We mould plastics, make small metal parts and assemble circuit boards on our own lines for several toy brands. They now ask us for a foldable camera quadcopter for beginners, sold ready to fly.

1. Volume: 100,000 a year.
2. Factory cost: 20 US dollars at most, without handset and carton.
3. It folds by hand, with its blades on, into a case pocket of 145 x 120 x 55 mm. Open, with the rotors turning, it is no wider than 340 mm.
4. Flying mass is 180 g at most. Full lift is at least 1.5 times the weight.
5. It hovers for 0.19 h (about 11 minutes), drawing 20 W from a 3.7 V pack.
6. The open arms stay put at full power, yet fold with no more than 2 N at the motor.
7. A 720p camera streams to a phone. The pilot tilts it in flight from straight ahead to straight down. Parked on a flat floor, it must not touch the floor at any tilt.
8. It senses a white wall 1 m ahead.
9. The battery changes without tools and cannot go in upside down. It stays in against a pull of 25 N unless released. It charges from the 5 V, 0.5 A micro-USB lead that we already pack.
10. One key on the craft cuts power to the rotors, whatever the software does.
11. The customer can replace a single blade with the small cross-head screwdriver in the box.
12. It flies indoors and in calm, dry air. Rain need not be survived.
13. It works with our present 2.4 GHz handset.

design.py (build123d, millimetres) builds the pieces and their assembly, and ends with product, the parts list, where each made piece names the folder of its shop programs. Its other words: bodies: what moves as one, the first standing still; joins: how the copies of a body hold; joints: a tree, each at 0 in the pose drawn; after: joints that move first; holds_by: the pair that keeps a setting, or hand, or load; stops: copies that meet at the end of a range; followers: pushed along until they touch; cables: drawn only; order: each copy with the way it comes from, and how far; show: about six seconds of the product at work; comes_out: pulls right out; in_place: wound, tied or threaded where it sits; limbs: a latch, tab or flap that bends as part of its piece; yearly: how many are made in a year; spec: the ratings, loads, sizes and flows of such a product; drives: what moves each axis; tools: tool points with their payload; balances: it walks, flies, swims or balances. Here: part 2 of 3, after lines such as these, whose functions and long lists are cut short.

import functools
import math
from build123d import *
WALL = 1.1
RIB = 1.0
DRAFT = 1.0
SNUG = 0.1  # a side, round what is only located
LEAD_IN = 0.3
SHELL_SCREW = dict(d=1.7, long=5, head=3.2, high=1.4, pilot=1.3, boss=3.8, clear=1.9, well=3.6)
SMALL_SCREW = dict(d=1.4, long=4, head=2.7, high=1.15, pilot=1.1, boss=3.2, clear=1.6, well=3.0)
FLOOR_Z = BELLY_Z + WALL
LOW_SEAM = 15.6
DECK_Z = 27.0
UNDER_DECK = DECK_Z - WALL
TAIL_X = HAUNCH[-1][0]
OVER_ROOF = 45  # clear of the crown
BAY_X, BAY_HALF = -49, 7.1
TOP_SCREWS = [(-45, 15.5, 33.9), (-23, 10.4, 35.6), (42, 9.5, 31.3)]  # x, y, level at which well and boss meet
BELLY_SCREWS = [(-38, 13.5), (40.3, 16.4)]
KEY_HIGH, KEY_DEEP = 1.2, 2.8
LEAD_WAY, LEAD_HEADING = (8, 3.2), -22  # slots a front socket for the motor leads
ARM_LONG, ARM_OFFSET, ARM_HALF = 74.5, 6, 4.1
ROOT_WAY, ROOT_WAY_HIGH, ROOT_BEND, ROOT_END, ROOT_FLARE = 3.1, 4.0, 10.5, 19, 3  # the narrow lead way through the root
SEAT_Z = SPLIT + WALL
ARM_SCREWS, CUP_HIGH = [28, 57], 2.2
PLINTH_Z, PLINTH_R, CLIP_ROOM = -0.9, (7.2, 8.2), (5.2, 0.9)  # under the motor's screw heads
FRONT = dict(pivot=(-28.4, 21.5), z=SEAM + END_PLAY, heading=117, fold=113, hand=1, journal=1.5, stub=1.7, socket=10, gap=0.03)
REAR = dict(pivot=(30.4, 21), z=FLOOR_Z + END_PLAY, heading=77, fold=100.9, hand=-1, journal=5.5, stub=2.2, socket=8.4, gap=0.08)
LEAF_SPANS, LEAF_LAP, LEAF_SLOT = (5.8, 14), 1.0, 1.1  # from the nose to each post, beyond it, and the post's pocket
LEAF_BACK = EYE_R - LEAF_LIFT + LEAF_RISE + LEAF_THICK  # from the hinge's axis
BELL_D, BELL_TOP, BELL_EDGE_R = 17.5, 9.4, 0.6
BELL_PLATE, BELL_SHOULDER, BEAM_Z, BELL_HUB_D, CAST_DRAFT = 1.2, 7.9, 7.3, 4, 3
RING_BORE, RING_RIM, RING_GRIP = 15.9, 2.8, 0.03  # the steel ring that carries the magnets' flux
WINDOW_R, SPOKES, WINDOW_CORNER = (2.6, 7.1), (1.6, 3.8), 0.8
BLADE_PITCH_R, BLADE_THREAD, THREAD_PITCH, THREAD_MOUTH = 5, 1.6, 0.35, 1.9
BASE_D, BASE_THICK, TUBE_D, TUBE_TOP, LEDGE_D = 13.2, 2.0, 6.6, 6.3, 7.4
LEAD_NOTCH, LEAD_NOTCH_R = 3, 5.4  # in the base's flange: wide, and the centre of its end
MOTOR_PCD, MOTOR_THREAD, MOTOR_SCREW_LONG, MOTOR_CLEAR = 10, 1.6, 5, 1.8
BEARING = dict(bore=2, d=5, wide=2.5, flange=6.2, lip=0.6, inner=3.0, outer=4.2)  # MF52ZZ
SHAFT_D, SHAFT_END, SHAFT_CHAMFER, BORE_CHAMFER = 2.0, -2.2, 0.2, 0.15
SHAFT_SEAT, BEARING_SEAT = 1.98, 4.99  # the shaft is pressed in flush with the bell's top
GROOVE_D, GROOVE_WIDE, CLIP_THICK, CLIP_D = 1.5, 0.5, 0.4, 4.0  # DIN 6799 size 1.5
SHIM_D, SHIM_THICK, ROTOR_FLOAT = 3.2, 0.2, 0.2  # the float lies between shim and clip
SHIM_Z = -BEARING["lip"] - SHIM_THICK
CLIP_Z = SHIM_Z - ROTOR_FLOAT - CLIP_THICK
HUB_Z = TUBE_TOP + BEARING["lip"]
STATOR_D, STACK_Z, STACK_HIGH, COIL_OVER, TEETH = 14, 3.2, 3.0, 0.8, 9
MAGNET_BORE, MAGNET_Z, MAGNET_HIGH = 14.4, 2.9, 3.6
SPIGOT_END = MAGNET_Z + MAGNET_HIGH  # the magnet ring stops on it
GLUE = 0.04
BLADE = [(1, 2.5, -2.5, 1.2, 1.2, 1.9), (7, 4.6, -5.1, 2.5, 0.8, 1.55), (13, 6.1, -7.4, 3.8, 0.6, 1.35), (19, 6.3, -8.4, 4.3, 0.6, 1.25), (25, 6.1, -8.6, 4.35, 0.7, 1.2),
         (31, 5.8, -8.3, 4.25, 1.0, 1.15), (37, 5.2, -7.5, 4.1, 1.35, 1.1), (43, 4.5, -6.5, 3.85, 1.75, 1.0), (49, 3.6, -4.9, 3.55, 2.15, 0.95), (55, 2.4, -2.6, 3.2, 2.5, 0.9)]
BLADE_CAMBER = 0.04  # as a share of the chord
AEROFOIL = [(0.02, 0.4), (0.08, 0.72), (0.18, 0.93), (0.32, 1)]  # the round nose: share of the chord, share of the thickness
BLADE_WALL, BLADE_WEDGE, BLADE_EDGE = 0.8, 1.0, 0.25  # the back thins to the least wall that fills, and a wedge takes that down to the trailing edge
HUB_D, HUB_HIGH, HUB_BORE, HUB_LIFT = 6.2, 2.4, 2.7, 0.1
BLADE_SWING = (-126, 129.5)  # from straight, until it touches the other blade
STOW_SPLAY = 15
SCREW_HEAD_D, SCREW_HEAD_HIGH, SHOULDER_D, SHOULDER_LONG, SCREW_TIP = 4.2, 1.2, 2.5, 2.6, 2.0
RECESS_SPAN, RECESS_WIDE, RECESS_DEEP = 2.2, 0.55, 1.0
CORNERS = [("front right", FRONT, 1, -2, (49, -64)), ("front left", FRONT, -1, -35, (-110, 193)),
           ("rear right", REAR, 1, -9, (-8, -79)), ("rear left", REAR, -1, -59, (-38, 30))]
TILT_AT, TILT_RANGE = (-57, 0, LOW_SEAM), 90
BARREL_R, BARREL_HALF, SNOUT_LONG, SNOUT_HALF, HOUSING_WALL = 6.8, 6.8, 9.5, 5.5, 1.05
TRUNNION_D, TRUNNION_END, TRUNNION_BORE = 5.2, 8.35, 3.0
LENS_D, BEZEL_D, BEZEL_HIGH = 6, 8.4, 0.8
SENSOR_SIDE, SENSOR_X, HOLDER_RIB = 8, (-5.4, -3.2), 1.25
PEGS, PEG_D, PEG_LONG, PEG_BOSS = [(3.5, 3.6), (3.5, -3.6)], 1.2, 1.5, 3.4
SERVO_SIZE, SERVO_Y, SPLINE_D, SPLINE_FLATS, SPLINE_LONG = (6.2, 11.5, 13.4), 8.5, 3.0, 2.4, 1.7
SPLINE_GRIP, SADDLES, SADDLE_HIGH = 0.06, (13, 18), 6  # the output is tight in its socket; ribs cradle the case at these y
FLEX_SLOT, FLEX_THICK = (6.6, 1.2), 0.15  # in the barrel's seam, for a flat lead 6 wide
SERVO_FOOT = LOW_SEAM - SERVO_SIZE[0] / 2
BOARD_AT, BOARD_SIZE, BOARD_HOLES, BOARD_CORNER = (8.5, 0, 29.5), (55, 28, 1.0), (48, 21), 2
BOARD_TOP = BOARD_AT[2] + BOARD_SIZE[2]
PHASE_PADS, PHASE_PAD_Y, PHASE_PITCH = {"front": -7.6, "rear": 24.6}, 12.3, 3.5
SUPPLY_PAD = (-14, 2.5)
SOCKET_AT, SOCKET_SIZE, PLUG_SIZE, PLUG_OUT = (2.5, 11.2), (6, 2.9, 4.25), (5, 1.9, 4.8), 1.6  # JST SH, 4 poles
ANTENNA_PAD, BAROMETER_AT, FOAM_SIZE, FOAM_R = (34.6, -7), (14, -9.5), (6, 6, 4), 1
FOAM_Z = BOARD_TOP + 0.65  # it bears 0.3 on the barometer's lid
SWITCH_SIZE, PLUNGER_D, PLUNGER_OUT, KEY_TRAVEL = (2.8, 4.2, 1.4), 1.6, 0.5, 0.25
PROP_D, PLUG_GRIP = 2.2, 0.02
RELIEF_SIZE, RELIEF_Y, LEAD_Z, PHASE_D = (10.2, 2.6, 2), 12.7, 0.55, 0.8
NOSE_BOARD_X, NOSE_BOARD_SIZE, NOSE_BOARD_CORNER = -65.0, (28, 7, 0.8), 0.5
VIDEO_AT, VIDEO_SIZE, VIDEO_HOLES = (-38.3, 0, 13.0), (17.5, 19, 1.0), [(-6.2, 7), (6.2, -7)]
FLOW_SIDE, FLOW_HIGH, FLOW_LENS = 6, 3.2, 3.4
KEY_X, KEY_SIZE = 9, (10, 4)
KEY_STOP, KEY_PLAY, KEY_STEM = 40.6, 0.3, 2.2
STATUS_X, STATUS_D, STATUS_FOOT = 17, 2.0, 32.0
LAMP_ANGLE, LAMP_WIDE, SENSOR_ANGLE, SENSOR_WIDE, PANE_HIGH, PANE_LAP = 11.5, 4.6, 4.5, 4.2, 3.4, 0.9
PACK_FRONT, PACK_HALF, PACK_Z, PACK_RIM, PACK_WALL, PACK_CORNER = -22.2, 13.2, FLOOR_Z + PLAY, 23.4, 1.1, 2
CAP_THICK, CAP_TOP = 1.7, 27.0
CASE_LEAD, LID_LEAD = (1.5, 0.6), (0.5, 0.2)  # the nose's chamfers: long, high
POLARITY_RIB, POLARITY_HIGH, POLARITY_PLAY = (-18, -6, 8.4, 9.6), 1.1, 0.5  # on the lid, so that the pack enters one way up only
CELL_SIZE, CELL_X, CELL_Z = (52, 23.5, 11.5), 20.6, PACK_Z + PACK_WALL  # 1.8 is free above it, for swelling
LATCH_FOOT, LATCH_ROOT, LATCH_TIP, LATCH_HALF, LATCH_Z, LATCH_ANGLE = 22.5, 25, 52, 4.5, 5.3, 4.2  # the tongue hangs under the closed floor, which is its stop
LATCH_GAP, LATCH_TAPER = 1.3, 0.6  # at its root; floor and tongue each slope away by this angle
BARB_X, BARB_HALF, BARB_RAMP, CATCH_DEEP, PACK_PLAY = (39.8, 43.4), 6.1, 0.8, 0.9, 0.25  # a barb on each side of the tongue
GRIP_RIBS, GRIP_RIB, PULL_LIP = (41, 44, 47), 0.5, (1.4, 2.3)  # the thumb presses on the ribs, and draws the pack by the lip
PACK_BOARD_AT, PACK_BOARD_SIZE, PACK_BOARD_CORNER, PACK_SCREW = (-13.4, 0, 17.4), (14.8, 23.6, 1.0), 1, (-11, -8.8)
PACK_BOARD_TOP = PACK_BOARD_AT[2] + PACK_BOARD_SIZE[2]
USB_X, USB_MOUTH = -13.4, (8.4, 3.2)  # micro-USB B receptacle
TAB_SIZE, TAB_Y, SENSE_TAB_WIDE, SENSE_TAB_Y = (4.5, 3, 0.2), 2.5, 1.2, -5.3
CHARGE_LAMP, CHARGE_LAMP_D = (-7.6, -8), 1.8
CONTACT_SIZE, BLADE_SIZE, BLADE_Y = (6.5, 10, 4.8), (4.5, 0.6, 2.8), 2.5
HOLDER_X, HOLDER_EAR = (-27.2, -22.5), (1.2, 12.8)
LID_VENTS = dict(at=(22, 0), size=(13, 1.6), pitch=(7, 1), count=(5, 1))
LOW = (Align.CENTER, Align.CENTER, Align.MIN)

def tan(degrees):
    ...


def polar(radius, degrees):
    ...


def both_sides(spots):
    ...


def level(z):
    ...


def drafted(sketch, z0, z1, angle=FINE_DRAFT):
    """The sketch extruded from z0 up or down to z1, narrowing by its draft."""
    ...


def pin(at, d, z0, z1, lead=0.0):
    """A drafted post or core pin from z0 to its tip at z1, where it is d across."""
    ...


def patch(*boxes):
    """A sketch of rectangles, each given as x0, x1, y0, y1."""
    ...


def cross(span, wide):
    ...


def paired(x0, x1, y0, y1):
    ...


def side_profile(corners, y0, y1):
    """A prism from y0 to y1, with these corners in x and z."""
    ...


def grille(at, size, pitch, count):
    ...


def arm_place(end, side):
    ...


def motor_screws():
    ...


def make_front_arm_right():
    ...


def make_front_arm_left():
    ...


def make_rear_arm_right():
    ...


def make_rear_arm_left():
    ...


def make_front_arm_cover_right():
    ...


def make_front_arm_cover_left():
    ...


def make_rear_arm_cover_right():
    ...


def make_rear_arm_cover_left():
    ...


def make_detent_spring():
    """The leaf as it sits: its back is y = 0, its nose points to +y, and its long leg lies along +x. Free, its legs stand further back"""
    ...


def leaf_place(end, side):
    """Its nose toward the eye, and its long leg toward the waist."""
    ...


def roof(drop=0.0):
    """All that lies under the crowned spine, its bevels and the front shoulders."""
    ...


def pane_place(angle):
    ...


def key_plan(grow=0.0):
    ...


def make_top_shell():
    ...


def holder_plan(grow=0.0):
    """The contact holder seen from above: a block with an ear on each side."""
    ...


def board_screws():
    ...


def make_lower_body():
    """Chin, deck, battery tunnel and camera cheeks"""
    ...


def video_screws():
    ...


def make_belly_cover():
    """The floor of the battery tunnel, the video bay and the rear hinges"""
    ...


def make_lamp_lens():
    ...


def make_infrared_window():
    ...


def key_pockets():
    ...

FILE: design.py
def make_power_key():
    """It stands on the switch, and its flange hangs free of the shell, so that no tolerance holds the switch down."""
    foot, flange = BOARD_TOP + SWITCH_SIZE[2] + PLUNGER_OUT, KEY_STOP - KEY_PLAY
    with BuildPart() as key:
        add(drafted(key_plan(), flange, OVER_ROOF))
        add(roof(), mode=Mode.INTERSECT)
        with BuildSketch(level(flange - RIB)):
            add(key_plan(0.7))
        extrude(amount=RIB)
        add(pin((KEY_X, 0), KEY_STEM, flange - RIB, foot))
        add(key_pockets(), mode=Mode.SUBTRACT)
    return key.part


def make_status_lens():
    """A light pipe from the lamp on the flight board up to the spine."""
    with BuildPart() as lens:
        add(pin((STATUS_X, 0), STATUS_D - 0.09, KEY_STOP, OVER_ROOF))
        add(roof(), mode=Mode.INTERSECT)
        with Locations((STATUS_X, 0, KEY_STOP - RIB)):
            Cylinder(STATUS_D / 2 + 0.8, RIB, align=LOW)
        add(pin((STATUS_X, 0), STATUS_D - 0.2, KEY_STOP - RIB, STATUS_FOOT))
    return lens.part


# Rotors

def camber_line(x, lead, trail, z_lead, z_trail, thick):
    """Trailing edge, middle and leading edge of a blade section, as y and z."""
    return (trail, z_trail), ((lead + trail) / 2, (z_lead + z_trail) / 2 + BLADE_CAMBER * (lead - trail) * (x > BLADE[0][0])), (lead, z_lead)


def blade_section(row):
    """An aerofoil about the camber line: a round nose, and a thin trailing edge."""
    trail, middle, lead = camber_line(*row)
    camber, wedge = middle[1] - (trail[1] + lead[1]) / 2, 1 - BLADE_WEDGE / (lead[0] - trail[0])
    back = [((AEROFOIL[-1][0] + wedge) / 2, row[5] - (row[5] - BLADE_WALL) / 4), (wedge, BLADE_WALL), (1, BLADE_EDGE)]
    stations = [(share, part * row[5]) for share, part in AEROFOIL] + back
    upper, lower = [[(lead[0] + share * (trail[0] - lead[0]), lead[1] + share * (trail[1] - lead[1]) + 4 * share * (1 - share) * camber + way * thick / 2)
                     for share, thick in stations] for way in (1, -1)]
    steps = [math.sqrt(share) for share, thick in stations[:-1]]
    with BuildSketch(Plane.YZ.offset(row[0])) as sketch:
        with BuildLine():
            add(Edge.make_spline([Vector(p) for p in (*upper[-2::-1], lead, *lower[:-1])], parameters=[*(-s for s in steps[::-1]), 0, *steps]))
            Polyline(lower[-2], lower[-1], upper[-1], upper[-2])
        make_face()
    return sketch.sketch


def make_blade(hand):
    with BuildPart() as blade:
        loft([blade_section(row) for row in BLADE])
        Cylinder(HUB_D / 2, HUB_HIGH, align=LOW)
        with Locations((0, 0, HUB_HIGH)):
            CounterSinkHole(HUB_BORE / 2, HUB_BORE / 2 + 0.2, HUB_HIGH, 90)
        if hand < 0:
            mirror(about=Plane.XZ, mode=Mode.REPLACE)
    return blade.part


def make_blade_a():
    """For the rotors that turn anticlockwise."""
    return make_blade(1)


def make_blade_b():
    return make_blade(-1)


def cross_recess(span=RECESS_SPAN, wide=RECESS_WIDE):
    return cross(span, wide)


def blade_screw_profile(shank=BLADE_THREAD):
    """Radius and height, from the tip to the top of the head; the shoulder seats at z = 0."""
    top, rim = SHOULDER_LONG + SCREW_HEAD_HIGH, SCREW_HEAD_D / 2
    return [(0, -SCREW_TIP), (shank / 2 - 0.15, -SCREW_TIP), (shank / 2, 0.15 - SCREW_TIP), (shank / 2, 0), (SHOULDER_D / 2, 0), (SHOULDER_D / 2, SHOULDER_LONG),
            (rim, SHOULDER_LONG), (rim, top - 0.35), (rim - 0.35, top), (0, top)]


def make_blade_screw():
    with BuildPart() as screw:
        with BuildSketch(Plane.XZ):
            Polygon(*blade_screw_profile(), align=None)
        revolve(axis=Axis.Z)
        with BuildSketch(level(SHOULDER_LONG + SCREW_HEAD_HIGH)):
            add(cross_recess())
        extrude(amount=-RECESS_DEEP, mode=Mode.SUBTRACT)
    return screw.part


def bell_room(stock=0.0):
    """The hollow under the bell's top, between its spigot, its hub and the beam that takes the blade screws."""
    with BuildSketch() as bore:
        Circle(WINDOW_R[1] + 0.1)
    with BuildSketch() as hub:
        Circle(BELL_HUB_D / 2)
    with BuildPart() as room:
        add(drafted(bore.sketch, SPIGOT_END, BELL_TOP - BELL_PLATE, CAST_DRAFT))
        if stock:
            add(drafted(bore.sketch, SPIGOT_END, SPIGOT_END - stock, -CAST_DRAFT))
        add(drafted(patch((-BELL_D / 2, BELL_D / 2, -SPOKES[1] / 2, SPOKES[1] / 2)), BELL_TOP - BELL_PLATE, BEAM_Z, CAST_DRAFT), mode=Mode.SUBTRACT)
        add(drafted(hub.sketch, BELL_TOP - BELL_PLATE, HUB_Z - stock, CAST_DRAFT), mode=Mode.SUBTRACT)
    return room.part


def bell_casting(stock=0.0):
    """The spoked top without its holes; stock lies on the spigot and the hub's end."""
    spigot, lead = (RING_BORE + RING_GRIP) / 2 + stock, 0 if stock else SHAFT_CHAMFER
    foot = [(spigot - stock * tan(CAST_DRAFT) * 5, SPIGOT_END - stock)] if stock else [(spigot - lead, SPIGOT_END), (spigot, SPIGOT_END + lead)]
    with BuildPart() as cap:
        with BuildSketch(Plane.XZ) as section:
            Polygon((0, SPIGOT_END - stock), *foot, (spigot, BELL_SHOULDER - stock), (BELL_D / 2, BELL_SHOULDER - stock),
                    (BELL_D / 2 - (BELL_TOP - BELL_SHOULDER) * tan(CAST_DRAFT), BELL_TOP), (0, BELL_TOP), align=None)
            fillet(section.vertices().group_by(Axis.Y)[-1].sort_by(Axis.X)[-1], BELL_EDGE_R)
        revolve(axis=Axis.Z)
        add(bell_room(stock), mode=Mode.SUBTRACT)
        add(bell_openings(), mode=Mode.SUBTRACT)
    return cap.part


def bell_windows():
    with BuildSketch() as sketch:
        Circle(WINDOW_R[1])
        Circle(WINDOW_R[0], mode=Mode.SUBTRACT)
        Rectangle(SPOKES[0], BELL_D, mode=Mode.SUBTRACT)
        Rectangle(BELL_D, SPOKES[1], mode=Mode.SUBTRACT)
        fillet(sketch.vertices().filter_by(lambda v: math.hypot(v.X, v.Y) > WINDOW_R[0] + 1), WINDOW_CORNER)
        fillet(sketch.vertices().filter_by(lambda v: math.hypot(v.X, v.Y) < WINDOW_R[0] + 0.1), WINDOW_CORNER / 2)
    return sketch.sketch


def bell_openings():
    return drafted(bell_windows(), BELL_TOP, BELL_TOP - BELL_PLATE, CAST_DRAFT)


def make_bell():
    with BuildPart() as bell:
        add(bell_casting())
        with Locations((0, 0, BELL_TOP)):
            CounterSinkHole(SHAFT_SEAT / 2, SHAFT_D / 2 + 0.2, BELL_TOP - HUB_Z, 90)
            with PolarLocations(BLADE_PITCH_R, 2):
                CounterSinkHole(BLADE_THREAD / 2, THREAD_MOUTH / 2, BELL_TOP - BEAM_Z, 90)
    return bell.part


def make_flux_ring():
    """The bell's steel skirt, pressed onto its spigot up to the shoulder."""
    with BuildPart() as skirt:
        add(ring(BELL_D, RING_BORE, RING_RIM, BELL_SHOULDER - RING_RIM))
        chamfer(skirt.edges().group_by(Axis.Z)[-1].sort_by(SortBy.RADIUS)[0], BORE_CHAMFER)
    return skirt.part


def make_motor_shaft():
    with BuildPart() as shaft:
        with Locations((0, 0, SHAFT_END)):
            Cylinder(SHAFT_D / 2, BELL_TOP - SHAFT_END, align=LOW)
        chamfer(shaft.edges().filter_by(GeomType.CIRCLE), SHAFT_CHAMFER)
        with BuildSketch(level(CLIP_Z)):
            Circle(SHAFT_D)
            Circle(GROOVE_D / 2, mode=Mode.SUBTRACT)
        extrude(amount=GROOVE_WIDE, mode=Mode.SUBTRACT)
    return shaft.part


def base_profile():
    """Radius and height of the motor base's outside, from the top of its tube down."""
    return [(TUBE_D / 2 - 0.2, TUBE_TOP), (TUBE_D / 2, TUBE_TOP - 0.2), (TUBE_D / 2, STACK_Z), (LEDGE_D / 2, STACK_Z), (LEDGE_D / 2, BASE_THICK),
            (BASE_D / 2 - 0.4, BASE_THICK), (BASE_D / 2, BASE_THICK - 0.4), (BASE_D / 2, 0)]


def make_motor_base():
    """Bearing tube, and a flange with a notch through which the leads drop clear of the bell"""
    bore = BEARING_SEAT / 2
    with BuildPart() as base:
        with BuildSketch(Plane.XZ):
            Polygon((bore + BORE_CHAMFER, 0), *base_profile()[::-1], (bore + BORE_CHAMFER, TUBE_TOP), (bore, TUBE_TOP - BORE_CHAMFER), (bore, BORE_CHAMFER), align=None)
        revolve(axis=Axis.Z)
        with Locations(*[(x, y, BASE_THICK) for x, y in motor_screws()]):
            Hole(MOTOR_THREAD / 2, BASE_THICK)
        with BuildSketch():
            SlotCenterPoint((-BASE_D / 2, 0), (-LEAD_NOTCH_R, 0), LEAD_NOTCH)
        extrude(amount=BASE_THICK, mode=Mode.SUBTRACT)
    return base.part


def ring(outer, inner, z0, high):
    with BuildPart() as part:
        with BuildSketch(level(z0)):
            Circle(outer / 2)
            Circle(inner / 2, mode=Mode.SUBTRACT)
        extrude(amount=high)
    return part.part


def make_bearing_outer_ring():
    """The flange bears on z = 0, and the seat lies below it."""
    with BuildPart() as outer:
        add(ring(BEARING["d"], BEARING["inner"] + 0.1, BEARING["lip"] - BEARING["wide"], BEARING["wide"] - 0.15))
        add(ring(BEARING["flange"], BEARING["outer"], 0, BEARING["lip"]))
    return outer.part


def make_bearing_inner_ring():
    return ring(BEARING["inner"], BEARING["bore"], BEARING["lip"] - BEARING["wide"], BEARING["wide"])


def make_stator():
    """Nine wound teeth on a laminated core."""
    with BuildPart() as stator:
        with BuildSketch(level(STACK_Z)):
            Circle(STATOR_D / 2)
            Circle(STATOR_D / 2 - 0.5, mode=Mode.SUBTRACT)
            with PolarLocations(STATOR_D / 2, TEETH, 180 / TEETH):
                Rectangle(2, 1.1, mode=Mode.SUBTRACT)
            with PolarLocations(5.3, TEETH):
                Rectangle(3, 1.2)
            Circle(TUBE_D / 2 + 0.8)
            Circle((TUBE_D + GLUE) / 2, mode=Mode.SUBTRACT)
        extrude(amount=STACK_HIGH)
        with BuildPart(mode=Mode.PRIVATE) as coil:
            with BuildSketch(Plane.YZ.offset(4.2)):
                with Locations((0, STACK_Z + STACK_HIGH / 2)):
                    RectangleRounded(2.8, STACK_HIGH + 2 * COIL_OVER, 1.0)
            extrude(amount=2.2)
        with PolarLocations(0, TEETH):
            add(coil.part)
    return stator.part


def make_magnet_ring():
    return ring(RING_BORE - GLUE, MAGNET_BORE, MAGNET_Z, MAGNET_HIGH)


def make_shim():
    return ring(SHIM_D, SHAFT_D + 0.05, 0, SHIM_THICK)


def make_e_clip():
    with BuildPart() as clip:
        with BuildSketch():
            Circle(CLIP_D / 2)
            Circle(GROOVE_D / 2, mode=Mode.SUBTRACT)
            Polygon((0, -0.6), (2, -0.75), (2, 0.75), (0, 0.6), align=None, mode=Mode.SUBTRACT)
        extrude(amount=CLIP_THICK)
    return clip.part


def pan_screw(d, long, head, high, point):
    with BuildPart() as screw:
        with BuildSketch(Plane.XZ):
            Polygon((0, -long), (d / 2 - point[0], -long), (d / 2, point[1] - long), (d / 2, 0), (head / 2, 0), (head / 2, 0.55 * high), (0.34 * head, high), (0, high), align=None)
        revolve(axis=Axis.Z)
        with BuildSketch(level(high)):
            add(cross_recess(0.5 * head, 0.13 * head))
        extrude(amount=-0.6 * high, mode=Mode.SUBTRACT)
    return screw.part


def tapping_screw(size):
    return pan_screw(size["d"], size["long"], size["head"], size["high"], (0.4 * size["d"], 0.8 * size["d"]))


def make_shell_screw():
    return tapping_screw(SHELL_SCREW)


def make_small_screw():
    return tapping_screw(SMALL_SCREW)


def make_motor_screw():
    return pan_screw(MOTOR_THREAD, MOTOR_SCREW_LONG, 3.2, 1.3, (0.2, 0.2))


# Camera: its own z is the tilt axis, and it looks along -x

def housing_plan(inset=0.0):
    with BuildSketch() as sketch:
        Circle(BARREL_R - inset)
        add(patch((inset - SNOUT_LONG, 0, inset - SNOUT_HALF, SNOUT_HALF - inset)))
        fillet(sketch.vertices().group_by(Axis.X)[0], 2 - inset)
    return sketch.sketch


def housing_room():
    return drafted(housing_plan(HOUSING_WALL), 0, BARREL_HALF - HOUSING_WALL, DRAFT)


def lens_hole():
    with BuildPart() as hole:
        with Locations((-SNOUT_LONG, 0, 0)):
            Cylinder(LENS_D / 2 + SNUG, 4, rotation=(0, 90, 0))
    return hole.part


def flex_slot():
    return drafted(patch((BARREL_R - 2, BARREL_R + 1, -FLEX_SLOT[1] / 2, FLEX_SLOT[1] / 2)), 0, FLEX_SLOT[0] / 2, DRAFT)


def peg_holes():
    return [pin(spot, PEG_D + 2 * SNUG, 0, 3 * PEG_LONG) for spot in PEGS]


def make_camera_housing(side):
    """Half a barrel with its trunnion: the right one is pressed and screwed onto the servo's output; the flex leaves flat through the seam"""
    with BuildPart() as half:
        add(drafted(housing_plan(), 0, BARREL_HALF, DRAFT))
        chamfer(half.edges().group_by(Axis.Z)[-1], 0.6)
        with BuildSketch(Plane.YZ.offset(0.5 - SNOUT_LONG)):
            Circle(BEZEL_D / 2)
            split(bisect_by=Plane.XZ, keep=Keep.BOTTOM)
        extrude(amount=-BEZEL_HIGH - 0.5)
        add(housing_room(), mode=Mode.SUBTRACT)
        add(pin((0, 0), TRUNNION_D, BARREL_HALF, TRUNNION_END, LEAD_IN))
        # Ribs before and behind the sensor's holder
        for x in (SENSOR_X[0] - SNUG - HOLDER_RIB, SENSOR_X[1] + SNUG):
            add(drafted(patch((x, x + HOLDER_RIB, -LENS_D / 2, LENS_D / 2)), BARREL_HALF - HOUSING_WALL, LENS_D / 2 + 0.1))
        # Two seats, on which the halves clamp the holder's square sides
        add(drafted(paired(SENSOR_X[0] - 0.5, SENSOR_X[1] + 0.5, LENS_D / 2 - RIB - 0.1, LENS_D / 2 - 0.1), BARREL_HALF - HOUSING_WALL, SENSOR_SIDE / 2))
        add([lens_hole(), flex_slot()], mode=Mode.SUBTRACT)
        for spot in PEGS:
            add(pin(spot, PEG_BOSS, BARREL_HALF - HOUSING_WALL, 0))
        if side > 0:
            add([pin(spot, PEG_D, 0, -PEG_LONG, 0.2) for spot in PEGS])
            with BuildSketch(level(TRUNNION_END)):
                Circle((SPLINE_D - SPLINE_GRIP) / 2)
                Rectangle(SPLINE_FLATS - SPLINE_GRIP, TRUNNION_D, mode=Mode.INTERSECT)
            extrude(amount=SERVO_Y - SPLINE_LONG - TRUNNION_END, mode=Mode.SUBTRACT)
            with Locations((0, 0, TRUNNION_END)):
                Hole(SMALL_SCREW["clear"] / 2, TRUNNION_END - BARREL_HALF + HOUSING_WALL)
        else:
            add([*peg_holes(), pin((0, 0), TRUNNION_BORE, TRUNNION_END, BARREL_HALF)], mode=Mode.SUBTRACT)
            mirror(about=Plane.XY, mode=Mode.REPLACE)
    return half.part


def make_camera_housing_right():
    return make_camera_housing(1)


def make_camera_housing_left():
    return make_camera_housing(-1)


def make_camera_module():
    with BuildPart() as module:
        with BuildSketch(Plane.YZ.offset(SENSOR_X[1])):
            Rectangle(SENSOR_SIDE, SENSOR_SIDE)
        extrude(amount=SENSOR_X[0] - SENSOR_X[1])
        with BuildSketch(Plane.YZ.offset(SENSOR_X[0])):
            Circle(LENS_D / 2)
        extrude(amount=-SNOUT_LONG - 0.4 - SENSOR_X[0])
        with Locations(Location((-SNOUT_LONG - 0.4, 0, 0), (0, -90, 0))):
            CounterSinkHole(0.9, 2, 0.7, 120)
    return module.part


def make_servo_case():
    """Its output axis is y through the origin."""
    with BuildPart() as case:
        with Locations((0, SERVO_Y, SERVO_FOOT - LOW_SEAM)):
            Box(*SERVO_SIZE, align=(Align.CENTER, Align.MIN, Align.MIN))
        fillet(case.edges().filter_by(Axis.Y), 0.6)
        with Locations(Location((0, SERVO_Y, 0), (90, 0, 0))):
            Hole(SPLINE_D / 2 + 0.03, 2)
    return case.part


def make_servo_output():
    with BuildPart() as output:
        with BuildSketch(Plane.XZ.offset(-SERVO_Y - 1.9)):
            Circle(SPLINE_D / 2)
        extrude(amount=1.9)
        with BuildSketch(Plane.XZ.offset(-SERVO_Y)):
            Circle(SPLINE_D / 2)
            Rectangle(SPLINE_FLATS, SPLINE_D, mode=Mode.INTERSECT)
        extrude(amount=SPLINE_LONG)
        with Locations(Location((0, SERVO_Y - SPLINE_LONG, 0), (90, 0, 0))):
            Hole(SMALL_SCREW["pilot"] / 2, SPLINE_LONG + 1.8)
    return output.part


# Boards and electric parts, each standing on z = 0

def bare_board(size, holes=(), corner=1.0):
    with BuildPart() as board:
        with BuildSketch():
            RectangleRounded(size[0], size[1], corner)
            for spot in holes:
                with Locations(spot):
                    Circle(SMALL_SCREW["clear"] / 2, mode=Mode.SUBTRACT)
        extrude(amount=size[2])
    return board.part


def make_flight_board():
    return bare_board(BOARD_SIZE, [(x - BOARD_AT[0], y) for x, y in board_screws()], BOARD_CORNER)


def make_nose_board():
    return bare_board(NOSE_BOARD_SIZE, corner=NOSE_BOARD_CORNER)


def make_pack_board():
    return bare_board(PACK_BOARD_SIZE, [(PACK_SCREW[0] - PACK_BOARD_AT[0], PACK_SCREW[1])], PACK_BOARD_CORNER)


VIDEO_SOCKETS = [(5.3, 4.5), (-1.2, 6.6)]  # for the lead to the flight board, and for the servo
FLEX_SOCKETS = [((-6.7, 0), (3, 8, 1.8)), ((0, -7.5), (5, 3, 1.8))]  # place and size, for the front camera and the downward one


def make_video_module():
    """A board with its shield can, two lead sockets and the cameras' flex sockets."""
    with BuildPart() as module:
        add(bare_board(VIDEO_SIZE, VIDEO_HOLES))
        with Locations((0, 0, VIDEO_SIZE[2])):
            with Locations((3, -2.3)):
                Box(8, 5.6, 1.6, align=LOW)
            for spot, size in FLEX_SOCKETS:
                with Locations(spot):
                    Box(*size, align=LOW)
            with Locations(*VIDEO_SOCKETS):
                add(make_lead_socket())
    return module.part


def make_downward_camera():
    with BuildPart() as camera:
        Box(FLOW_SIDE, FLOW_SIDE, FLOW_HIGH, align=LOW)
        with BuildSketch():
            Circle(FLOW_LENS / 2)
        extrude(amount=0.2 - WALL)
    return camera.part


def make_lead_socket():
    with BuildPart() as socket:
        Box(*SOCKET_SIZE, align=LOW)
        with Locations((0, 0, SOCKET_SIZE[2] + PLUG_OUT - PLUG_SIZE[2])):
            add(plug_form(PLUG_GRIP), mode=Mode.SUBTRACT)
    return socket.part


def plug_form(tight=0.0):
    with BuildPart() as plug:
        Box(PLUG_SIZE[0] - 2 * tight, *PLUG_SIZE[1:], align=LOW)
        with Locations((0, PLUG_SIZE[1] / 2, 0)):
            Box(1, 0.5, PLUG_SIZE[2], align=LOW)  # its key
    return plug.part


def make_lead_plug():
    return plug_form()


def make_power_switch():
    with BuildPart() as switch:
        Box(*SWITCH_SIZE, align=LOW)
        with Locations((0, 0, SWITCH_SIZE[2])):
            Hole(PLUNGER_D / 2 + 0.03, 0.5 + KEY_TRAVEL)
    return switch.part


def make_switch_plunger():
    with BuildPart() as plunger:
        with Locations((0, 0, SWITCH_SIZE[2] - 0.5)):
            Cylinder(PLUNGER_D / 2, PLUNGER_OUT + 0.5, align=LOW)
    return plunger.part


def make_strain_relief():
    """A bead of hot-melt glue over one motor's three solder joints; the leads leave it toward +y."""
    with BuildPart() as bead:
        with BuildSketch():
            RectangleRounded(*RELIEF_SIZE[:2], 1)
        extrude(amount=RELIEF_SIZE[2])
        fillet(bead.edges().group_by(Axis.Z)[-1], 0.8)
        with BuildSketch(Plane.XZ.offset(RELIEF_Y - PHASE_PAD_Y)):
            with Locations((0, LEAD_Z)), GridLocations(PHASE_PITCH, 1, 3, 1):
                Circle(PHASE_D / 2 + 0.03)
        extrude(amount=-RELIEF_SIZE[1], mode=Mode.SUBTRACT)
    return bead.part


def make_barometer_foam():
    """Its adhesive face sticks to the top shell's post; its bare, open cells lie on the sensor's port"""
    with BuildPart() as foam:
        with BuildSketch():
            RectangleRounded(*FOAM_SIZE[:2], FOAM_R)
        extrude(amount=FOAM_SIZE[2])
    return foam.part


# Battery pack

def pack_plan(inset=0.0, back=TAIL_X):
    with BuildSketch() as sketch:
        add(patch((PACK_FRONT + inset, back, inset - PACK_HALF, PACK_HALF - inset)))
        fillet(sketch.vertices().group_by(Axis.X)[0], PACK_CORNER - inset)
    return sketch.sketch


def pack_room():
    return drafted(pack_plan(PACK_WALL), PACK_RIM, PACK_Z + PACK_WALL)

def pack_notches():
    """For the contact socket in the front wall, and the charging socket in the side."""
    half = CONTACT_SIZE[1] / 2 + 0.15
    return drafted(patch((PACK_FRONT - 2, PACK_FRONT + 2, -half, half), (USB_X - USB_MOUTH[0] / 2, USB_X + USB_MOUTH[0] / 2, PACK_HALF - 2, PACK_HALF + 2)), PACK_RIM, PACK_BOARD_TOP - 0.2)


def latch_roof(x):
    """The face over the tongue, which runs out into the floor at the cap."""
    return PACK_Z - (TAIL_X + CAP_THICK - x) * tan(LATCH_TAPER)


def latch_top(x):
    return latch_roof(LATCH_ROOT) - LATCH_GAP - (x - LATCH_ROOT) * tan(LATCH_TAPER)


def latch_gap(end):
    return side_profile([(LATCH_ROOT, latch_top(LATCH_ROOT)), (end, latch_top(end)), (end, latch_roof(end)), (LATCH_ROOT, latch_roof(LATCH_ROOT))], -BARB_HALF, BARB_HALF)


def pack_lead(z, way, long, high):
    """The chamfer of the nose's lower (+1) or upper (-1) edge, which lies at z."""
    return side_profile([(PACK_FRONT + long, z), (PACK_FRONT - long, z + way * 2 * high), (PACK_FRONT - long, z)], -PACK_HALF, PACK_HALF)


def make_battery_case():
    floor = PACK_Z + PACK_WALL
    with BuildSketch() as cap:
        add(patch((TAIL_X, TAIL_X + CAP_THICK, -PACK_HALF, PACK_HALF)))
        chamfer(cap.vertices().group_by(Axis.X)[-1], 0.8)
    with BuildSketch() as whole:
        add([pack_plan(), cap.sketch])
    with BuildPart() as case:
        add(drafted(whole.sketch, PACK_RIM, PACK_Z))
        add(drafted(cap.sketch, PACK_RIM, CAP_TOP))
        add([pack_room(), pack_notches(), pack_lead(PACK_Z, 1, *CASE_LEAD)], mode=Mode.SUBTRACT)
        # A rib before the cell; ledges and a boss under the pack board
        cell_front = CELL_X - CELL_SIZE[0] / 2
        add(drafted(patch((cell_front - 1.25, cell_front - 0.1, 0.5 - PACK_HALF, PACK_HALF - 0.5), (USB_X - 0.6, USB_X + 0.6, PACK_HALF - 2.2, PACK_HALF - 0.5),
                          (PACK_FRONT + 0.5, PACK_FRONT + 2.2, 6.5, 7.7), (PACK_FRONT + 0.5, PACK_FRONT + 2.2, -7.7, -6.5)), floor, PACK_BOARD_AT[2]))
        add(pin(PACK_SCREW, SMALL_SCREW["boss"], floor, PACK_BOARD_AT[2]))
        add(pin(PACK_SCREW, SMALL_SCREW["pilot"], PACK_BOARD_AT[2], floor + 1), mode=Mode.SUBTRACT)
        # The latch: a foot under the floor, and a tongue with two barbs, thumb ribs and a lip
        back, lip = TAIL_X + CAP_THICK, LATCH_TIP - PULL_LIP[0]
        add(side_profile([(LATCH_FOOT, PACK_Z), (LATCH_FOOT, latch_roof(LATCH_FOOT)), (back, PACK_Z)], -BARB_HALF, BARB_HALF))
        add(side_profile([(LATCH_FOOT, PACK_Z), (LATCH_FOOT + 0.8, LATCH_Z), (lip, LATCH_Z), (lip + 0.1, LATCH_Z - PULL_LIP[1]), (LATCH_TIP - 0.2, LATCH_Z - PULL_LIP[1]),
                          (LATCH_TIP, latch_top(LATCH_TIP)), (LATCH_ROOT, latch_top(LATCH_ROOT)), (LATCH_ROOT, PACK_Z)], -LATCH_HALF, LATCH_HALF))
        add(side_profile([(BARB_X[0], latch_top(BARB_X[0])), (BARB_X[0], LATCH_Z + BARB_RAMP), (BARB_X[1] - 1, LATCH_Z), (BARB_X[1], LATCH_Z), (BARB_X[1], latch_top(BARB_X[1]))],
                         -BARB_HALF, BARB_HALF))
        add(drafted(patch(*[(x - 0.6, x + 0.6, 0.5 - LATCH_HALF, LATCH_HALF - 0.5) for x in GRIP_RIBS]), LATCH_Z, LATCH_Z - GRIP_RIB, 15))
    return case.part


def make_battery_lid():
    """Welded onto the case"""
    with BuildPart() as lid:
        extrude(pack_plan(0, TAIL_X - 0.05).moved(Pos(0, 0, PACK_RIM)), amount=PACK_WALL, dir=(0, 0, 1))
        # A tab closes the notch over the charging socket, and keys drop inside the walls
        add(drafted(patch((USB_X - USB_MOUTH[0] / 2 + 0.1, USB_X + USB_MOUTH[0] / 2 - 0.1, PACK_HALF - PACK_WALL, PACK_HALF)), PACK_RIM, PACK_BOARD_TOP + USB_MOUTH[1]))
        inner = PACK_HALF - PACK_WALL - 0.1
        add(drafted(paired(-8.6, -6.2, inner - RIB, inner), PACK_RIM, PACK_RIM - KEY_HIGH))
        add(drafted(paired(PACK_FRONT + PACK_WALL + 0.1, PACK_FRONT + PACK_WALL + 0.1 + RIB, 7, 10), PACK_RIM, PACK_RIM - KEY_HIGH))
        add(drafted(patch(POLARITY_RIB), PACK_RIM + PACK_WALL, PACK_RIM + PACK_WALL + POLARITY_HIGH, 3))
        add(pack_lead(PACK_RIM + PACK_WALL, -1, *LID_LEAD), mode=Mode.SUBTRACT)
        # Vents, and the window of the charge lamp
        with BuildSketch(level(PACK_RIM)):
            add(grille(**LID_VENTS))
            with Locations(CHARGE_LAMP):
                Circle(CHARGE_LAMP_D / 2)
        extrude(amount=PACK_WALL, mode=Mode.SUBTRACT)
    return lid.part


def make_cell():
    """A pouch with its protection strip and thermistor under the end tape, two nickel tabs, and a narrow one for the thermistor."""
    with BuildPart() as cell:
        Box(*CELL_SIZE, align=LOW)
        fillet(cell.edges().filter_by(Axis.X), 2)
        for y, wide in ((TAB_Y, TAB_SIZE[1]), (-TAB_Y, TAB_SIZE[1]), (SENSE_TAB_Y, SENSE_TAB_WIDE)):
            with Locations(((-CELL_SIZE[0] - TAB_SIZE[0]) / 2, y, PACK_BOARD_TOP - CELL_Z)):
                Box(TAB_SIZE[0], wide, TAB_SIZE[2], align=LOW)
    return cell.part


def contact_blades(grow=0.0):
    with BuildPart() as blades:
        with Locations(*[(HOLDER_X[1], way * BLADE_Y, PACK_BOARD_TOP + CONTACT_SIZE[2] / 2) for way in (1, -1)]):
            Box(BLADE_SIZE[0] + grow, BLADE_SIZE[1], BLADE_SIZE[2] + grow, align=(Align.MIN, Align.CENTER, Align.CENTER))
    return blades.part


def make_contact_socket():
    with BuildPart() as socket:
        with Locations((PACK_FRONT, 0, PACK_BOARD_TOP)):
            Box(*CONTACT_SIZE, align=(Align.MIN, Align.CENTER, Align.MIN))
        add(contact_blades(0.5), mode=Mode.SUBTRACT)
    return socket.part


def make_contact_holder():
    with BuildPart() as holder:
        extrude(holder_plan().moved(Pos(0, 0, PACK_BOARD_TOP)), amount=UNDER_DECK - PACK_BOARD_TOP, dir=(0, 0, 1))
        add(contact_blades())
    return holder.part


# Places

def motor_place(end, side):
    return arm_place(end, side) * Pos(ARM_LONG, side * end["hand"] * ARM_OFFSET, SEAT_Z)


def rotor_place(end, side, angle):
    return Location(motor_place(end, side).position, angle)


def blade_places(end, side, angle, headings):
    top = motor_place(end, side).position + Vector(0, 0, BELL_TOP)
    return [Location(top + Vector(polar(BLADE_PITCH_R, angle + 180 * k)), heading) for k, heading in enumerate(headings)]


UP_SIDE_DOWN = Rot(180, 0, 0)
ARMS = [arm_place(end, side) for name, end, side, angle, headings in CORNERS]
MOTORS = [motor_place(end, side) for name, end, side, angle, headings in CORNERS]
ROTORS = [rotor_place(end, side, angle) for name, end, side, angle, headings in CORNERS]
BLADES = [place for name, *corner in CORNERS for place in blade_places(*corner)]
HANDS = [side * end["hand"] for name, end, side, angle, headings in CORNERS]
BEARING_SEATS = [motor * seat for motor in MOTORS for seat in (Pos(0, 0, TUBE_TOP), UP_SIDE_DOWN)]
CAMERA = Location(TILT_AT, (-90, 0, 0))
SWITCH = Pos(KEY_X, 0, BOARD_TOP)
SOCKETS = [(x, y, BOARD_TOP) for x, y in both_sides([SOCKET_AT])]
PLUGS = [Vector(at) + Vector(0, 0, SOCKET_SIZE[2] + PLUG_OUT - PLUG_SIZE[2]) for at in SOCKETS + [(VIDEO_AT[0] + x, y, VIDEO_AT[2] + VIDEO_SIZE[2]) for x, y in VIDEO_SOCKETS]]
NOSE_BOARD = Location(Plane((NOSE_BOARD_X, 0, DECK_Z + NOSE_BOARD_SIZE[1] / 2), x_dir=(0, -1, 0), z_dir=(-1, 0, 0)))

if __name__ == "__main__":
    bell, shaft, base, stator, magnet_ring = make_bell(), make_motor_shaft(), make_motor_base(), make_stator(), make_magnet_ring()
    outer_ring, inner_ring, shim, e_clip = make_bearing_outer_ring(), make_bearing_inner_ring(), make_shim(), make_e_clip()
    blade_a, blade_b, blade_screw = make_blade_a(), make_blade_b(), make_blade_screw()
    shell_screw, small_screw, motor_screw = make_shell_screw(), make_small_screw(), make_motor_screw()
    flux_ring, detent_spring, infrared_window = make_flux_ring(), make_detent_spring(), make_infrared_window()
    lamp_lens, lead_socket, lead_plug, strain_relief = make_lamp_lens(), make_lead_socket(), make_lead_plug(), make_strain_relief()
    assembly = Compound(children=[
        Location() * make_lower_body(),  # Lower body-1
        Location() * make_top_shell(),  # Top shell-1
        Location() * make_belly_cover(),  # Belly cover-1
        *[Pos(x, y, z - WALL) * UP_SIDE_DOWN * shell_screw for x, y, z in both_sides(TOP_SCREWS)],  # Shell screw
        *[Pos(x, y, LOW_SEAM - WALL) * UP_SIDE_DOWN * shell_screw for x, y in both_sides(BELLY_SCREWS)],  # Shell screw
        *[pane_place(way * SENSOR_ANGLE) * infrared_window for way in (1, -1)],  # Infrared window
        *[pane_place(way * LAMP_ANGLE) * lamp_lens for way in (1, -1)],  # Lamp lens
        Location() * make_status_lens(),  # Status lens-1
        Location() * make_power_key(),  # Power key-1
        ARMS[0] * make_front_arm_right(),  # Front arm right-1
        ARMS[1] * make_front_arm_left(),  # Front arm left-1
        ARMS[2] * make_rear_arm_right(),  # Rear arm right-1
        ARMS[3] * make_rear_arm_left(),  # Rear arm left-1
        ARMS[0] * make_front_arm_cover_right(),  # Front arm cover right-1
        ARMS[1] * make_front_arm_cover_left(),  # Front arm cover left-1
        ARMS[2] * make_rear_arm_cover_right(),  # Rear arm cover right-1
        ARMS[3] * make_rear_arm_cover_left(),  # Rear arm cover left-1
        *[arm * Pos(x, hand * ARM_OFFSET, CUP_HIGH - RIB) * UP_SIDE_DOWN * small_screw for arm, hand in zip(ARMS, HANDS) for x in ARM_SCREWS],  # Small screw
        *[leaf_place(end, side) * detent_spring for name, end, side, angle, headings in CORNERS],  # Detent spring
        *[motor * base for motor in MOTORS],  # Motor base
        *[motor * stator for motor in MOTORS],  # Stator
        *[seat * outer_ring for seat in BEARING_SEATS],  # Bearing outer ring
        *[seat * inner_ring for seat in BEARING_SEATS],  # Bearing inner ring
        *[motor * Pos(x, y, PLINTH_Z - SEAT_Z) * UP_SIDE_DOWN * motor_screw for motor in MOTORS for x, y in motor_screws()],  # Motor screw
        *[rotor * bell for rotor in ROTORS],  # Bell
        *[rotor * flux_ring for rotor in ROTORS],  # Flux ring
        *[rotor * magnet_ring for rotor in ROTORS],  # Magnet ring
        *[rotor * shaft for rotor in ROTORS],  # Motor shaft
        *[motor * Pos(0, 0, SHIM_Z) * shim for motor in MOTORS],  # Shim
        *[motor * Pos(0, 0, CLIP_Z) * e_clip for motor in MOTORS],  # E-clip
        *[Pos(0, 0, HUB_LIFT) * place * blade_a for k, place in enumerate(BLADES) if HANDS[k // 2] > 0],  # Blade A
        *[Pos(0, 0, HUB_LIFT) * place * blade_b for k, place in enumerate(BLADES) if HANDS[k // 2] < 0],  # Blade B
        *[place * blade_screw for place in BLADES],  # Blade screw
        CAMERA * make_camera_housing_right(),  # Camera housing right-1
        CAMERA * make_camera_housing_left(),  # Camera housing left-1
        CAMERA * make_camera_module(),  # Camera module-1
        Location(TILT_AT) * make_servo_case(),  # Servo case-1
        Location(TILT_AT) * make_servo_output(),  # Servo output-1
        Location(BOARD_AT) * make_flight_board(),  # Flight board-1
        *[Pos(x, y, BOARD_TOP) * small_screw for x, y in board_screws()],  # Small screw
        SWITCH * make_power_switch(),  # Power switch-1
        SWITCH * make_switch_plunger(),  # Switch plunger-1
        *[Location(at) * lead_socket for at in SOCKETS],  # Lead socket
        *[Location(at) * lead_plug for at in PLUGS],  # Lead plug
        *[Location((x, side * RELIEF_Y, BOARD_TOP), 90 - 90 * side) * strain_relief for x in PHASE_PADS.values() for side in (1, -1)],  # Strain relief
        Pos(*BAROMETER_AT, FOAM_Z) * make_barometer_foam(),  # Barometer foam-1
        NOSE_BOARD * make_nose_board(),  # Nose board-1
        Location(VIDEO_AT) * make_video_module(),  # Video module-1
        *[Pos(x, y, VIDEO_AT[2] + VIDEO_SIZE[2]) * small_screw for x, y in video_screws()],  # Small screw
        Pos(VIDEO_AT[0], 0, FLOOR_Z) * make_downward_camera(),  # Downward camera-1
        Location() * make_contact_holder(),  # Contact holder-1
        Location() * make_battery_case(),  # Battery case-1
        Location() * make_battery_lid(),  # Battery lid-1
        Pos(CELL_X, 0, CELL_Z) * make_cell(),  # Cell-1
        Location(PACK_BOARD_AT) * make_pack_board(),  # Pack board-1
        Location() * make_contact_socket(),  # Contact socket-1
        Pos(*PACK_SCREW, PACK_BOARD_TOP) * small_screw,  # Small screw-15
        CAMERA * Pos(0, 0, BARREL_HALF - HOUSING_WALL) * UP_SIDE_DOWN * small_screw,  # Small screw-16
    ])


# Leads

def lead(d, finish, corners):
    """A lead along straight runs between (body, point) corners, which are rounded at a little over three diameters."""
    points, radius = [Vector(p) for body, p in corners], 3.15 * d
    runs = [(b - a).normalized() for a, b in zip(points, points[1:])]
    way = [(corners[0][0], points[0], runs[0])]
    for (body, _), p, u, v in zip(corners[1:], points[1:], runs, runs[1:]):
        half = math.radians(u.get_angle(v)) / 2
        if half < 1e-3:
            way.append((body, p, u))
            continue
        way.append((body, p - u * radius * math.tan(half), u))
        if half > 0.4:
            way.append((body, p + (v - u).normalized() * radius * (1 / math.cos(half) - 1), (u + v).normalized()))
        way.append((body, p + v * radius * math.tan(half), v))
    way.append((corners[-1][0], points[-1], runs[-1]))
    return {"d": d, "finish": finish, "through": [[body, [round(c, 2) for c in p], [round(c, 3) for c in u]] for body, p, u in way]}


def on_frame(*points):
    return [("frame", p) for p in points]


def phase_pad(name, side, k):
    return PHASE_PADS[name.split()[0]] + k * PHASE_PITCH, side * PHASE_PAD_Y


def phase_lead(name, end, side, k, colour):
    """From the winding, down the base's notch and under the hood, along the arm beside its bosses, up the hollow journal, to the flight board."""
    place, hand = arm_place(end, side), side * end["hand"]
    y, lane, z = ARM_OFFSET + 0.85 * k, ARM_OFFSET + (2.3 if k > 0 else -2.3), 3.1 if k else 4.0
    inside = [(ARM_LONG - 4.8, y, SEAT_Z + 2.5), (ARM_LONG - 6.3, y, SEAT_Z + 0.45), (ARM_LONG - 11.5, y, SEAT_Z + 0.45), (ARM_SCREWS[1] + 2.5, lane, z), (ARM_SCREWS[0] - 2.5, lane, z),
              (ROOT_END + 0.5, y, 2.6 if k else 3.2), (ROOT_BEND - 0.25 * k, y, 2.6), (-0.42 * k, 0.74 * k, 2.6)]
    points = [(place * Pos(a, hand * b, c)).position for a, b, c in inside]
    x, y = points[-1].X, points[-1].Y
    pad, low = phase_pad(name, side, k * end["hand"] * -1), BOARD_TOP + LEAD_Z
    if end is FRONT:
        out = polar(LEAD_WAY[0], side * LEAD_HEADING)
        fork = (end["pivot"][0] + LEAF_SPANS[1] - 1, side * (end["pivot"][1] - LEAF_BACK + LEAF_SLOT / 2), FRONT_LEAD_Z - 0.85 * (k + 1))
        above = [(x, y, FRONT_LEAD_Z), (x + out[0], y + out[1], FRONT_LEAD_Z), fork, (pad[0], *fork[1:]), (pad[0], side * 16.9, low)]
    else:
        above = [(x, y, BOARD_TOP - 0.2), (pad[0], side * 15.8, low)]
    return lead(PHASE_D, colour + " plastic", [(name + " arm", p) for p in points] + on_frame(*above, (*pad, low)))


def pole(plug, k, above=0.0):
    """Where the lead of pole k leaves a plug, or a point above it."""
    return PLUGS[plug] + Vector((k - 1.5) * POLE_PITCH, 0, PLUG_SIZE[2] + above)


def arch(plug, k):
    """The corner over a pole; the leads further back pass above the others."""
    return pole(plug, k, HEAD_ROOM + k * LEAD_STEP)


def video_lead(k, colour):
    over = arch(0, k)
    rise = pole(2, 3 - k)
    return lead(SIGNAL_D, colour + " plastic", on_frame(rise, (rise.X, rise.Y, over.Z), over, pole(0, k)))


def nose_lead(k, colour):
    (y, z), over = NOSE_PADS[k], arch(1, k)
    lane = DECK_Z + NOSE_BOARD_SIZE[1] / 2 + (k - 1.5) * LEAD_STEP
    return lead(SIGNAL_D, colour + " plastic", on_frame((NOSE_BOARD_X, y, z), (-61, y, z), (-52, -3, lane), (-36, -3, over.Z), over, pole(1, k)))


def servo_lead(k, colour):
    over = arch(3, k)
    start = (TILT_AT[0] + SERVO_SIZE[0] / 2, SERVO_Y + 2.3, over.Z)
    return lead(SIGNAL_D, colour + " plastic", on_frame(start, (-48, *start[1:]), over, pole(3, k)))


def supply_lead(side, colour):
    x, y, top = sum(HOLDER_X) / 2, side * SUPPLY_PAD[1], BOARD_TOP + 5.3
    return lead(1.6, colour + " plastic", on_frame((x, y, UNDER_DECK), (x, y, top), (SUPPLY_PAD[0], y, top), (SUPPLY_PAD[0], y, BOARD_TOP)))


# Rails. VBAT, 3.7 V, 15 A peak: cell, its protection, pack board, contact pair, two thin-walled 20 AWG leads, and on the flight board only the
#   main transistors, the regulator and their on/off controller (10 uA when off).
#   VSW, 3.7 V, 15 A peak, behind the main transistors: four bridges, video module, tilt servo and nose board.
#   +3V0, 0.15 A, from the regulator: flight controller, four motor controllers, radio, inertial sensor, barometer.
#   USB 5 V, 0.5 A: the charger in the pack, which reads the cell's thermistor and lights a lamp.
# Each motor: a controller and six transistors on the flight board (4 A steady; the motor draws 3.2 A at most), three 26 AWG leads in thin-walled FEP; no brake or encoder.
# Tilt servo: plugged into the video module. Front and downward camera: flex sockets of the video module.
# Video module and nose board (lamps, 38 kHz infrared sender and receiver): a four-pole lead each, plugged into the flight board;
#   both sockets have ground, input, output and supply on poles 1 to 4, so that a swap harms nothing.
# Stop: the power key switches off main transistors and regulator, whatever the firmware does; the handset makes the flight controller switch off all four bridges.
SIGNAL_D, POLE_PITCH, HEAD_ROOM, LEAD_STEP = 0.55, 1, 2.2, 0.7
FRONT_LEAD_Z = 38.3
NOSE_PADS = [(-8.2 - j * 0.85, DECK_Z + NOSE_BOARD_SIZE[1] / 2 + i * 0.85) for i in (-1, 1) for j in (-1, 1)]  # y and z
FLEX_Y, FLEX_Z = FLEX_SOCKETS[1][0][1] - 1.5, VIDEO_AT[2] + VIDEO_SIZE[2] + 1
FLEX_X, FLEX_LOOP = VIDEO_AT[0] + FLEX_SOCKETS[0][0][0], UNDER_DECK - 1.8
FLOW_FLEX_Z = FLOOR_Z + FLOW_HIGH - 0.5
CABLES = [
    *[phase_lead(name, end, side, k, colour) for name, end, side, angle, headings in CORNERS for k, colour in ((-1, "red"), (0, "black"), (1, "yellow"))],
    supply_lead(1, "red"), supply_lead(-1, "black"),
    *[video_lead(k, colour) for k, colour in enumerate(("black", "white", "yellow", "red"))],
    *[nose_lead(k, colour) for k, colour in enumerate(("black", "white", "yellow", "red"))],
    *[servo_lead(k, colour) for k, colour in enumerate(("brown", "red", "orange"))],
    # The front camera's flex lies flat; its loop is drawn over the barrel as the camera tilts
    lead(FLEX_THICK, "orange plastic", [("camera", (TILT_AT[0] + x, 0, LOW_SEAM + z)) for x, z in ((SENSOR_X[1], 0), (BARREL_R + 0.8, 0), (BARREL_R + 0.8, 1.2))]
         + on_frame((BAY_X + 1.6, 0, FLEX_LOOP), (FLEX_X, 0, FLEX_LOOP), (FLEX_X, 0, FLEX_Z + 0.8))),
    lead(FLEX_THICK, "orange plastic", on_frame((VIDEO_AT[0], -FLOW_SIDE / 2, FLOW_FLEX_Z), (VIDEO_AT[0], FLEX_Y - 1.1, FLOW_FLEX_Z), (VIDEO_AT[0], FLEX_Y - 1.1, FLEX_Z), (VIDEO_AT[0], FLEX_Y, FLEX_Z))),
    lead(0.6, "white plastic", on_frame((*ANTENNA_PAD, BOARD_TOP), (*ANTENNA_PAD, 36), (24, -5.5, 37), (9, -5.5, 37))),  # radio antenna
    lead(0.6, "grey plastic", on_frame((-30.4, -2, FLEX_Z - 1), (-30.4, -2, 18), (-30.4, -16, 18), (-16, -16, 18))),  # Wi-Fi antenna
]


# The product

def made(name, material, finish, **more):
    return {name: {"folder": name.lower().replace(" ", "_"), "material": material, "finish": finish, **more}}


def blade_thread(male, x, z0, z1):
    return {"male": male, "d": BLADE_THREAD, "pitch": THREAD_PITCH, "from": [x, 0, z0], "to": [x, 0, z1]}


def copies(name, numbers):
    return [f"{name}-{n}" for n in numbers]


def put(names, way=None, travel=30):
    names = [names] if isinstance(names, str) else names
    return {"put": names, "from": list(way), "travel": travel} if way else {"put": names}


def wrap(degrees):
    return (degrees + 180) % 360 - 180


UP, DOWN = (0, 0, 1), (0, 0, -1)
BLACK, NYLON = "#1b1d22 plastic", "PA6-GF30"
BEARING_NAME, SERVO_NAME, SWITCH_NAME = "flanged ball bearing MF52ZZ 2 x 5 x 2.5", "micro servo 2 g, 3.7 V, with gearbox and potentiometer", "tactile switch 4.2 x 2.8, 1.6 N, with return dome"
panes = copies("Infrared window", (1, 2)) + copies("Lamp lens", (1, 2))
bodies = {"frame": ["Lower body-1"],
          "camera": ["Camera housing right-1", "Camera housing left-1", "Camera module-1", "Servo output-1", "Small screw-16"],
          "battery": ["Battery case-1", "Battery lid-1", "Cell-1", "Pack board-1", "Contact socket-1", "Small screw-15"],
          "power key": ["Power key-1"], "plunger": ["Switch plunger-1"]}
joints, joins, stops, drives, arm_groups, blade_copies, straight, stowed, parked = [], [], [], [], [], [], {}, {}, {}
for k, (name, end, side, angle, headings) in enumerate(CORNERS):
    n, hand, front = k + 1, HANDS[k], end is FRONT
    where, flank = name.split()
    arm, cover = f"{where.title()} arm {flank}-1", f"{where.title()} arm cover {flank}-1"
    pair, motor_fixing = (2 * n - 1, 2 * n), copies("Motor screw", range(3 * n - 2, 3 * n + 1))
    bodies[f"{name} arm"] = [arm, cover, f"Motor base-{n}", f"Stator-{n}", *copies("Bearing outer ring", pair), *copies("Small screw", pair), *motor_fixing]
    bodies[f"{name} rotor"] = [f"Bell-{n}", f"Flux ring-{n}", f"Magnet ring-{n}", f"Motor shaft-{n}", f"Shim-{n}", f"E-clip-{n}", *copies("Bearing inner ring", pair), *copies("Blade screw", pair)]
    joins += [[f"Stator-{n}", f"Motor base-{n}", "glue"], [f"Flux ring-{n}", f"Bell-{n}", "press"], [f"Magnet ring-{n}", f"Flux ring-{n}", "glue"], [f"Motor shaft-{n}", f"Bell-{n}", "press"],
              *[[outer, f"Motor base-{n}", "press"] for outer in copies("Bearing outer ring", pair)],
              [f"Bearing inner ring-{pair[0]}", f"Motor shaft-{n}", "press"],  # a push fit: the bell comes off with its E-clip
              [f"Strain relief-{n}", "Flight board-1", "glue"]]

    # In flight the blades stand straight out; for folding they are laid side by side over their arm
    straight |= {f"{name} blade {j + 1}": wrap(angle + 180 * j - heading) for j, heading in enumerate(headings)}
    stowed |= {f"{name} blade {j + 1}": straight[f"{name} blade {j + 1}"] + swing for j, swing in enumerate((-90, 90))}
    parked[f"{name} rotor"] = wrap(side * end["heading"] - 90 - hand * STOW_SPLAY - angle)
    ready = {joint: value for joint, value in (parked | stowed).items() if joint.startswith(name)}
    leaf, wall_of = f"Detent spring-{n}", "Top shell-1" if front else "Belly cover-1"
    joints.append({"name": f"{name} fold", "type": "hinge", "on": "frame", "moves": f"{name} arm", "at": list(ARMS[k].position), "axis": [0, 0, -hand],
                   "range": [0, end["fold"]], "after": ready, "holds_by": [leaf, arm], "lifted": True})
    joints.append({"name": f"{name} rotor", "type": "hinge", "on": f"{name} arm", "moves": f"{name} rotor", "at": list(MOTORS[k].position), "axis": UP})
    for j in (0, 1):
        own, other = f"{name} blade {j + 1}", f"{name} blade {2 - j}"
        blade_copies.append(f"Blade {'A' if hand > 0 else 'B'}-{2 * (k // 2) + j + 1}")
        bodies[own] = [blade_copies[-1]]
        joints.append({"name": own, "type": "hinge", "on": f"{name} rotor", "moves": own, "at": list(BLADES[2 * k + j].position), "axis": UP,
                       "range": sorted(straight[own] + hand * swing for swing in BLADE_SWING), "after": {other: straight[other]}})
    stops += [{"joint": f"{name} fold", "at": at, "between": [arm, wall_of]} for at in (0, end["fold"])]

    # 4000 rpm a volt gives 2.4 mN m an ampere: 1.8 A steady, 3.2 A peak, 10,000 rpm with its blades
    drives.append({"joint": f"{name} rotor", "by": [f"Motor base-{n}", f"Bell-{n}"], "rated": 0.0043, "peak": 0.007, "speed": 60000})
    aside = polar(1, side * end["heading"] + 180)
    arm_groups += [
        # The finished rotor is balanced with a dab of putty under its top
        {"group": f"{name} bell", "steps": [put(f"Bell-{n}"), put(f"Flux ring-{n}", DOWN, 10), put(f"Magnet ring-{n}", DOWN, 10), put(f"Motor shaft-{n}", UP, 15)]},
        {"group": f"{name} motor", "steps": [
            put(f"Motor base-{n}"), put([f"Bearing outer ring-{pair[0]}", f"Bearing inner ring-{pair[0]}"], UP, 6), put([f"Bearing outer ring-{pair[1]}", f"Bearing inner ring-{pair[1]}"], DOWN, 6),
            put(f"Stator-{n}", UP, 8), put(f"@{name} bell", UP, 14), put(f"Shim-{n}", DOWN, 4), put(f"E-clip-{n}", (*aside, 0), 10)]},
        {"group": f"{name} arm", "steps": [put(arm), put(f"@{name} motor", UP, 12), put(cover, DOWN, 8), put(motor_fixing, DOWN, 32), put(copies("Small screw", pair), DOWN, 8)]}]

# A front leg can pass only when the rear arm of its side is folded
by_name = {joint["name"]: joint for joint in joints}
for flank in ("right", "left"):
    by_name[f"front {flank} fold"]["after"] |= {**by_name[f"rear {flank} fold"]["after"], f"rear {flank} fold": REAR["fold"]}


def spun(turns):
    return {f"{name} rotor": parked[f"{name} rotor"] + hand * 360 * turns for (name, *corner), hand in zip(CORNERS, HANDS)}


def folded(where, angle):
    return {f"{where} {flank} fold": angle for flank in ("right", "left")}


product = {
    "name": "Folding camera quadcopter",
    "yearly": 100000,
    "pieces": {
        **made("Top shell", "PC-ABS", BLACK), **made("Lower body", "PC-ABS", BLACK), **made("Belly cover", "PC-ABS", BLACK),
        **made("Front arm right", NYLON, BLACK), **made("Front arm left", NYLON, BLACK), **made("Rear arm right", NYLON, BLACK), **made("Rear arm left", NYLON, BLACK),
        **made("Front arm cover right", NYLON, BLACK), **made("Front arm cover left", NYLON, BLACK), **made("Rear arm cover right", NYLON, BLACK), **made("Rear arm cover left", NYLON, BLACK),
        **made("Blade A", NYLON, "#262a31 plastic"), **made("Blade B", NYLON, "#262a31 plastic"),
        **made("Blade screw", "cold-heading steel C10C", "nickel", threads=[blade_thread(True, 0, 0, -SCREW_TIP)]),  # goes in with thread lock
        **made("Bell", "aluminium A380", "nickel", threads=[blade_thread(False, way * BLADE_PITCH_R, BELL_TOP, BEAM_Z) for way in (1, -1)]),
        **made("Flux ring", "mild steel S235", "nickel"), **made("Detent spring", "stainless spring steel 301", "stainless steel", flexible=True),
        **made("Motor shaft", "stainless steel 420", "stainless steel"), **made("Motor base", "aluminium 6061-T6", "aluminium"),
        **made("Camera housing right", "ABS", BLACK), **made("Camera housing left", "ABS", BLACK), **made("Battery case", "ABS", BLACK), **made("Battery lid", "ABS", BLACK),
        **made("Power key", "ABS", BLACK), **made("Status lens", "PC", "#27507f plastic"), **made("Lamp lens", "PC", "clear"), **made("Infrared window", "PC", "#2a0d12 plastic"),
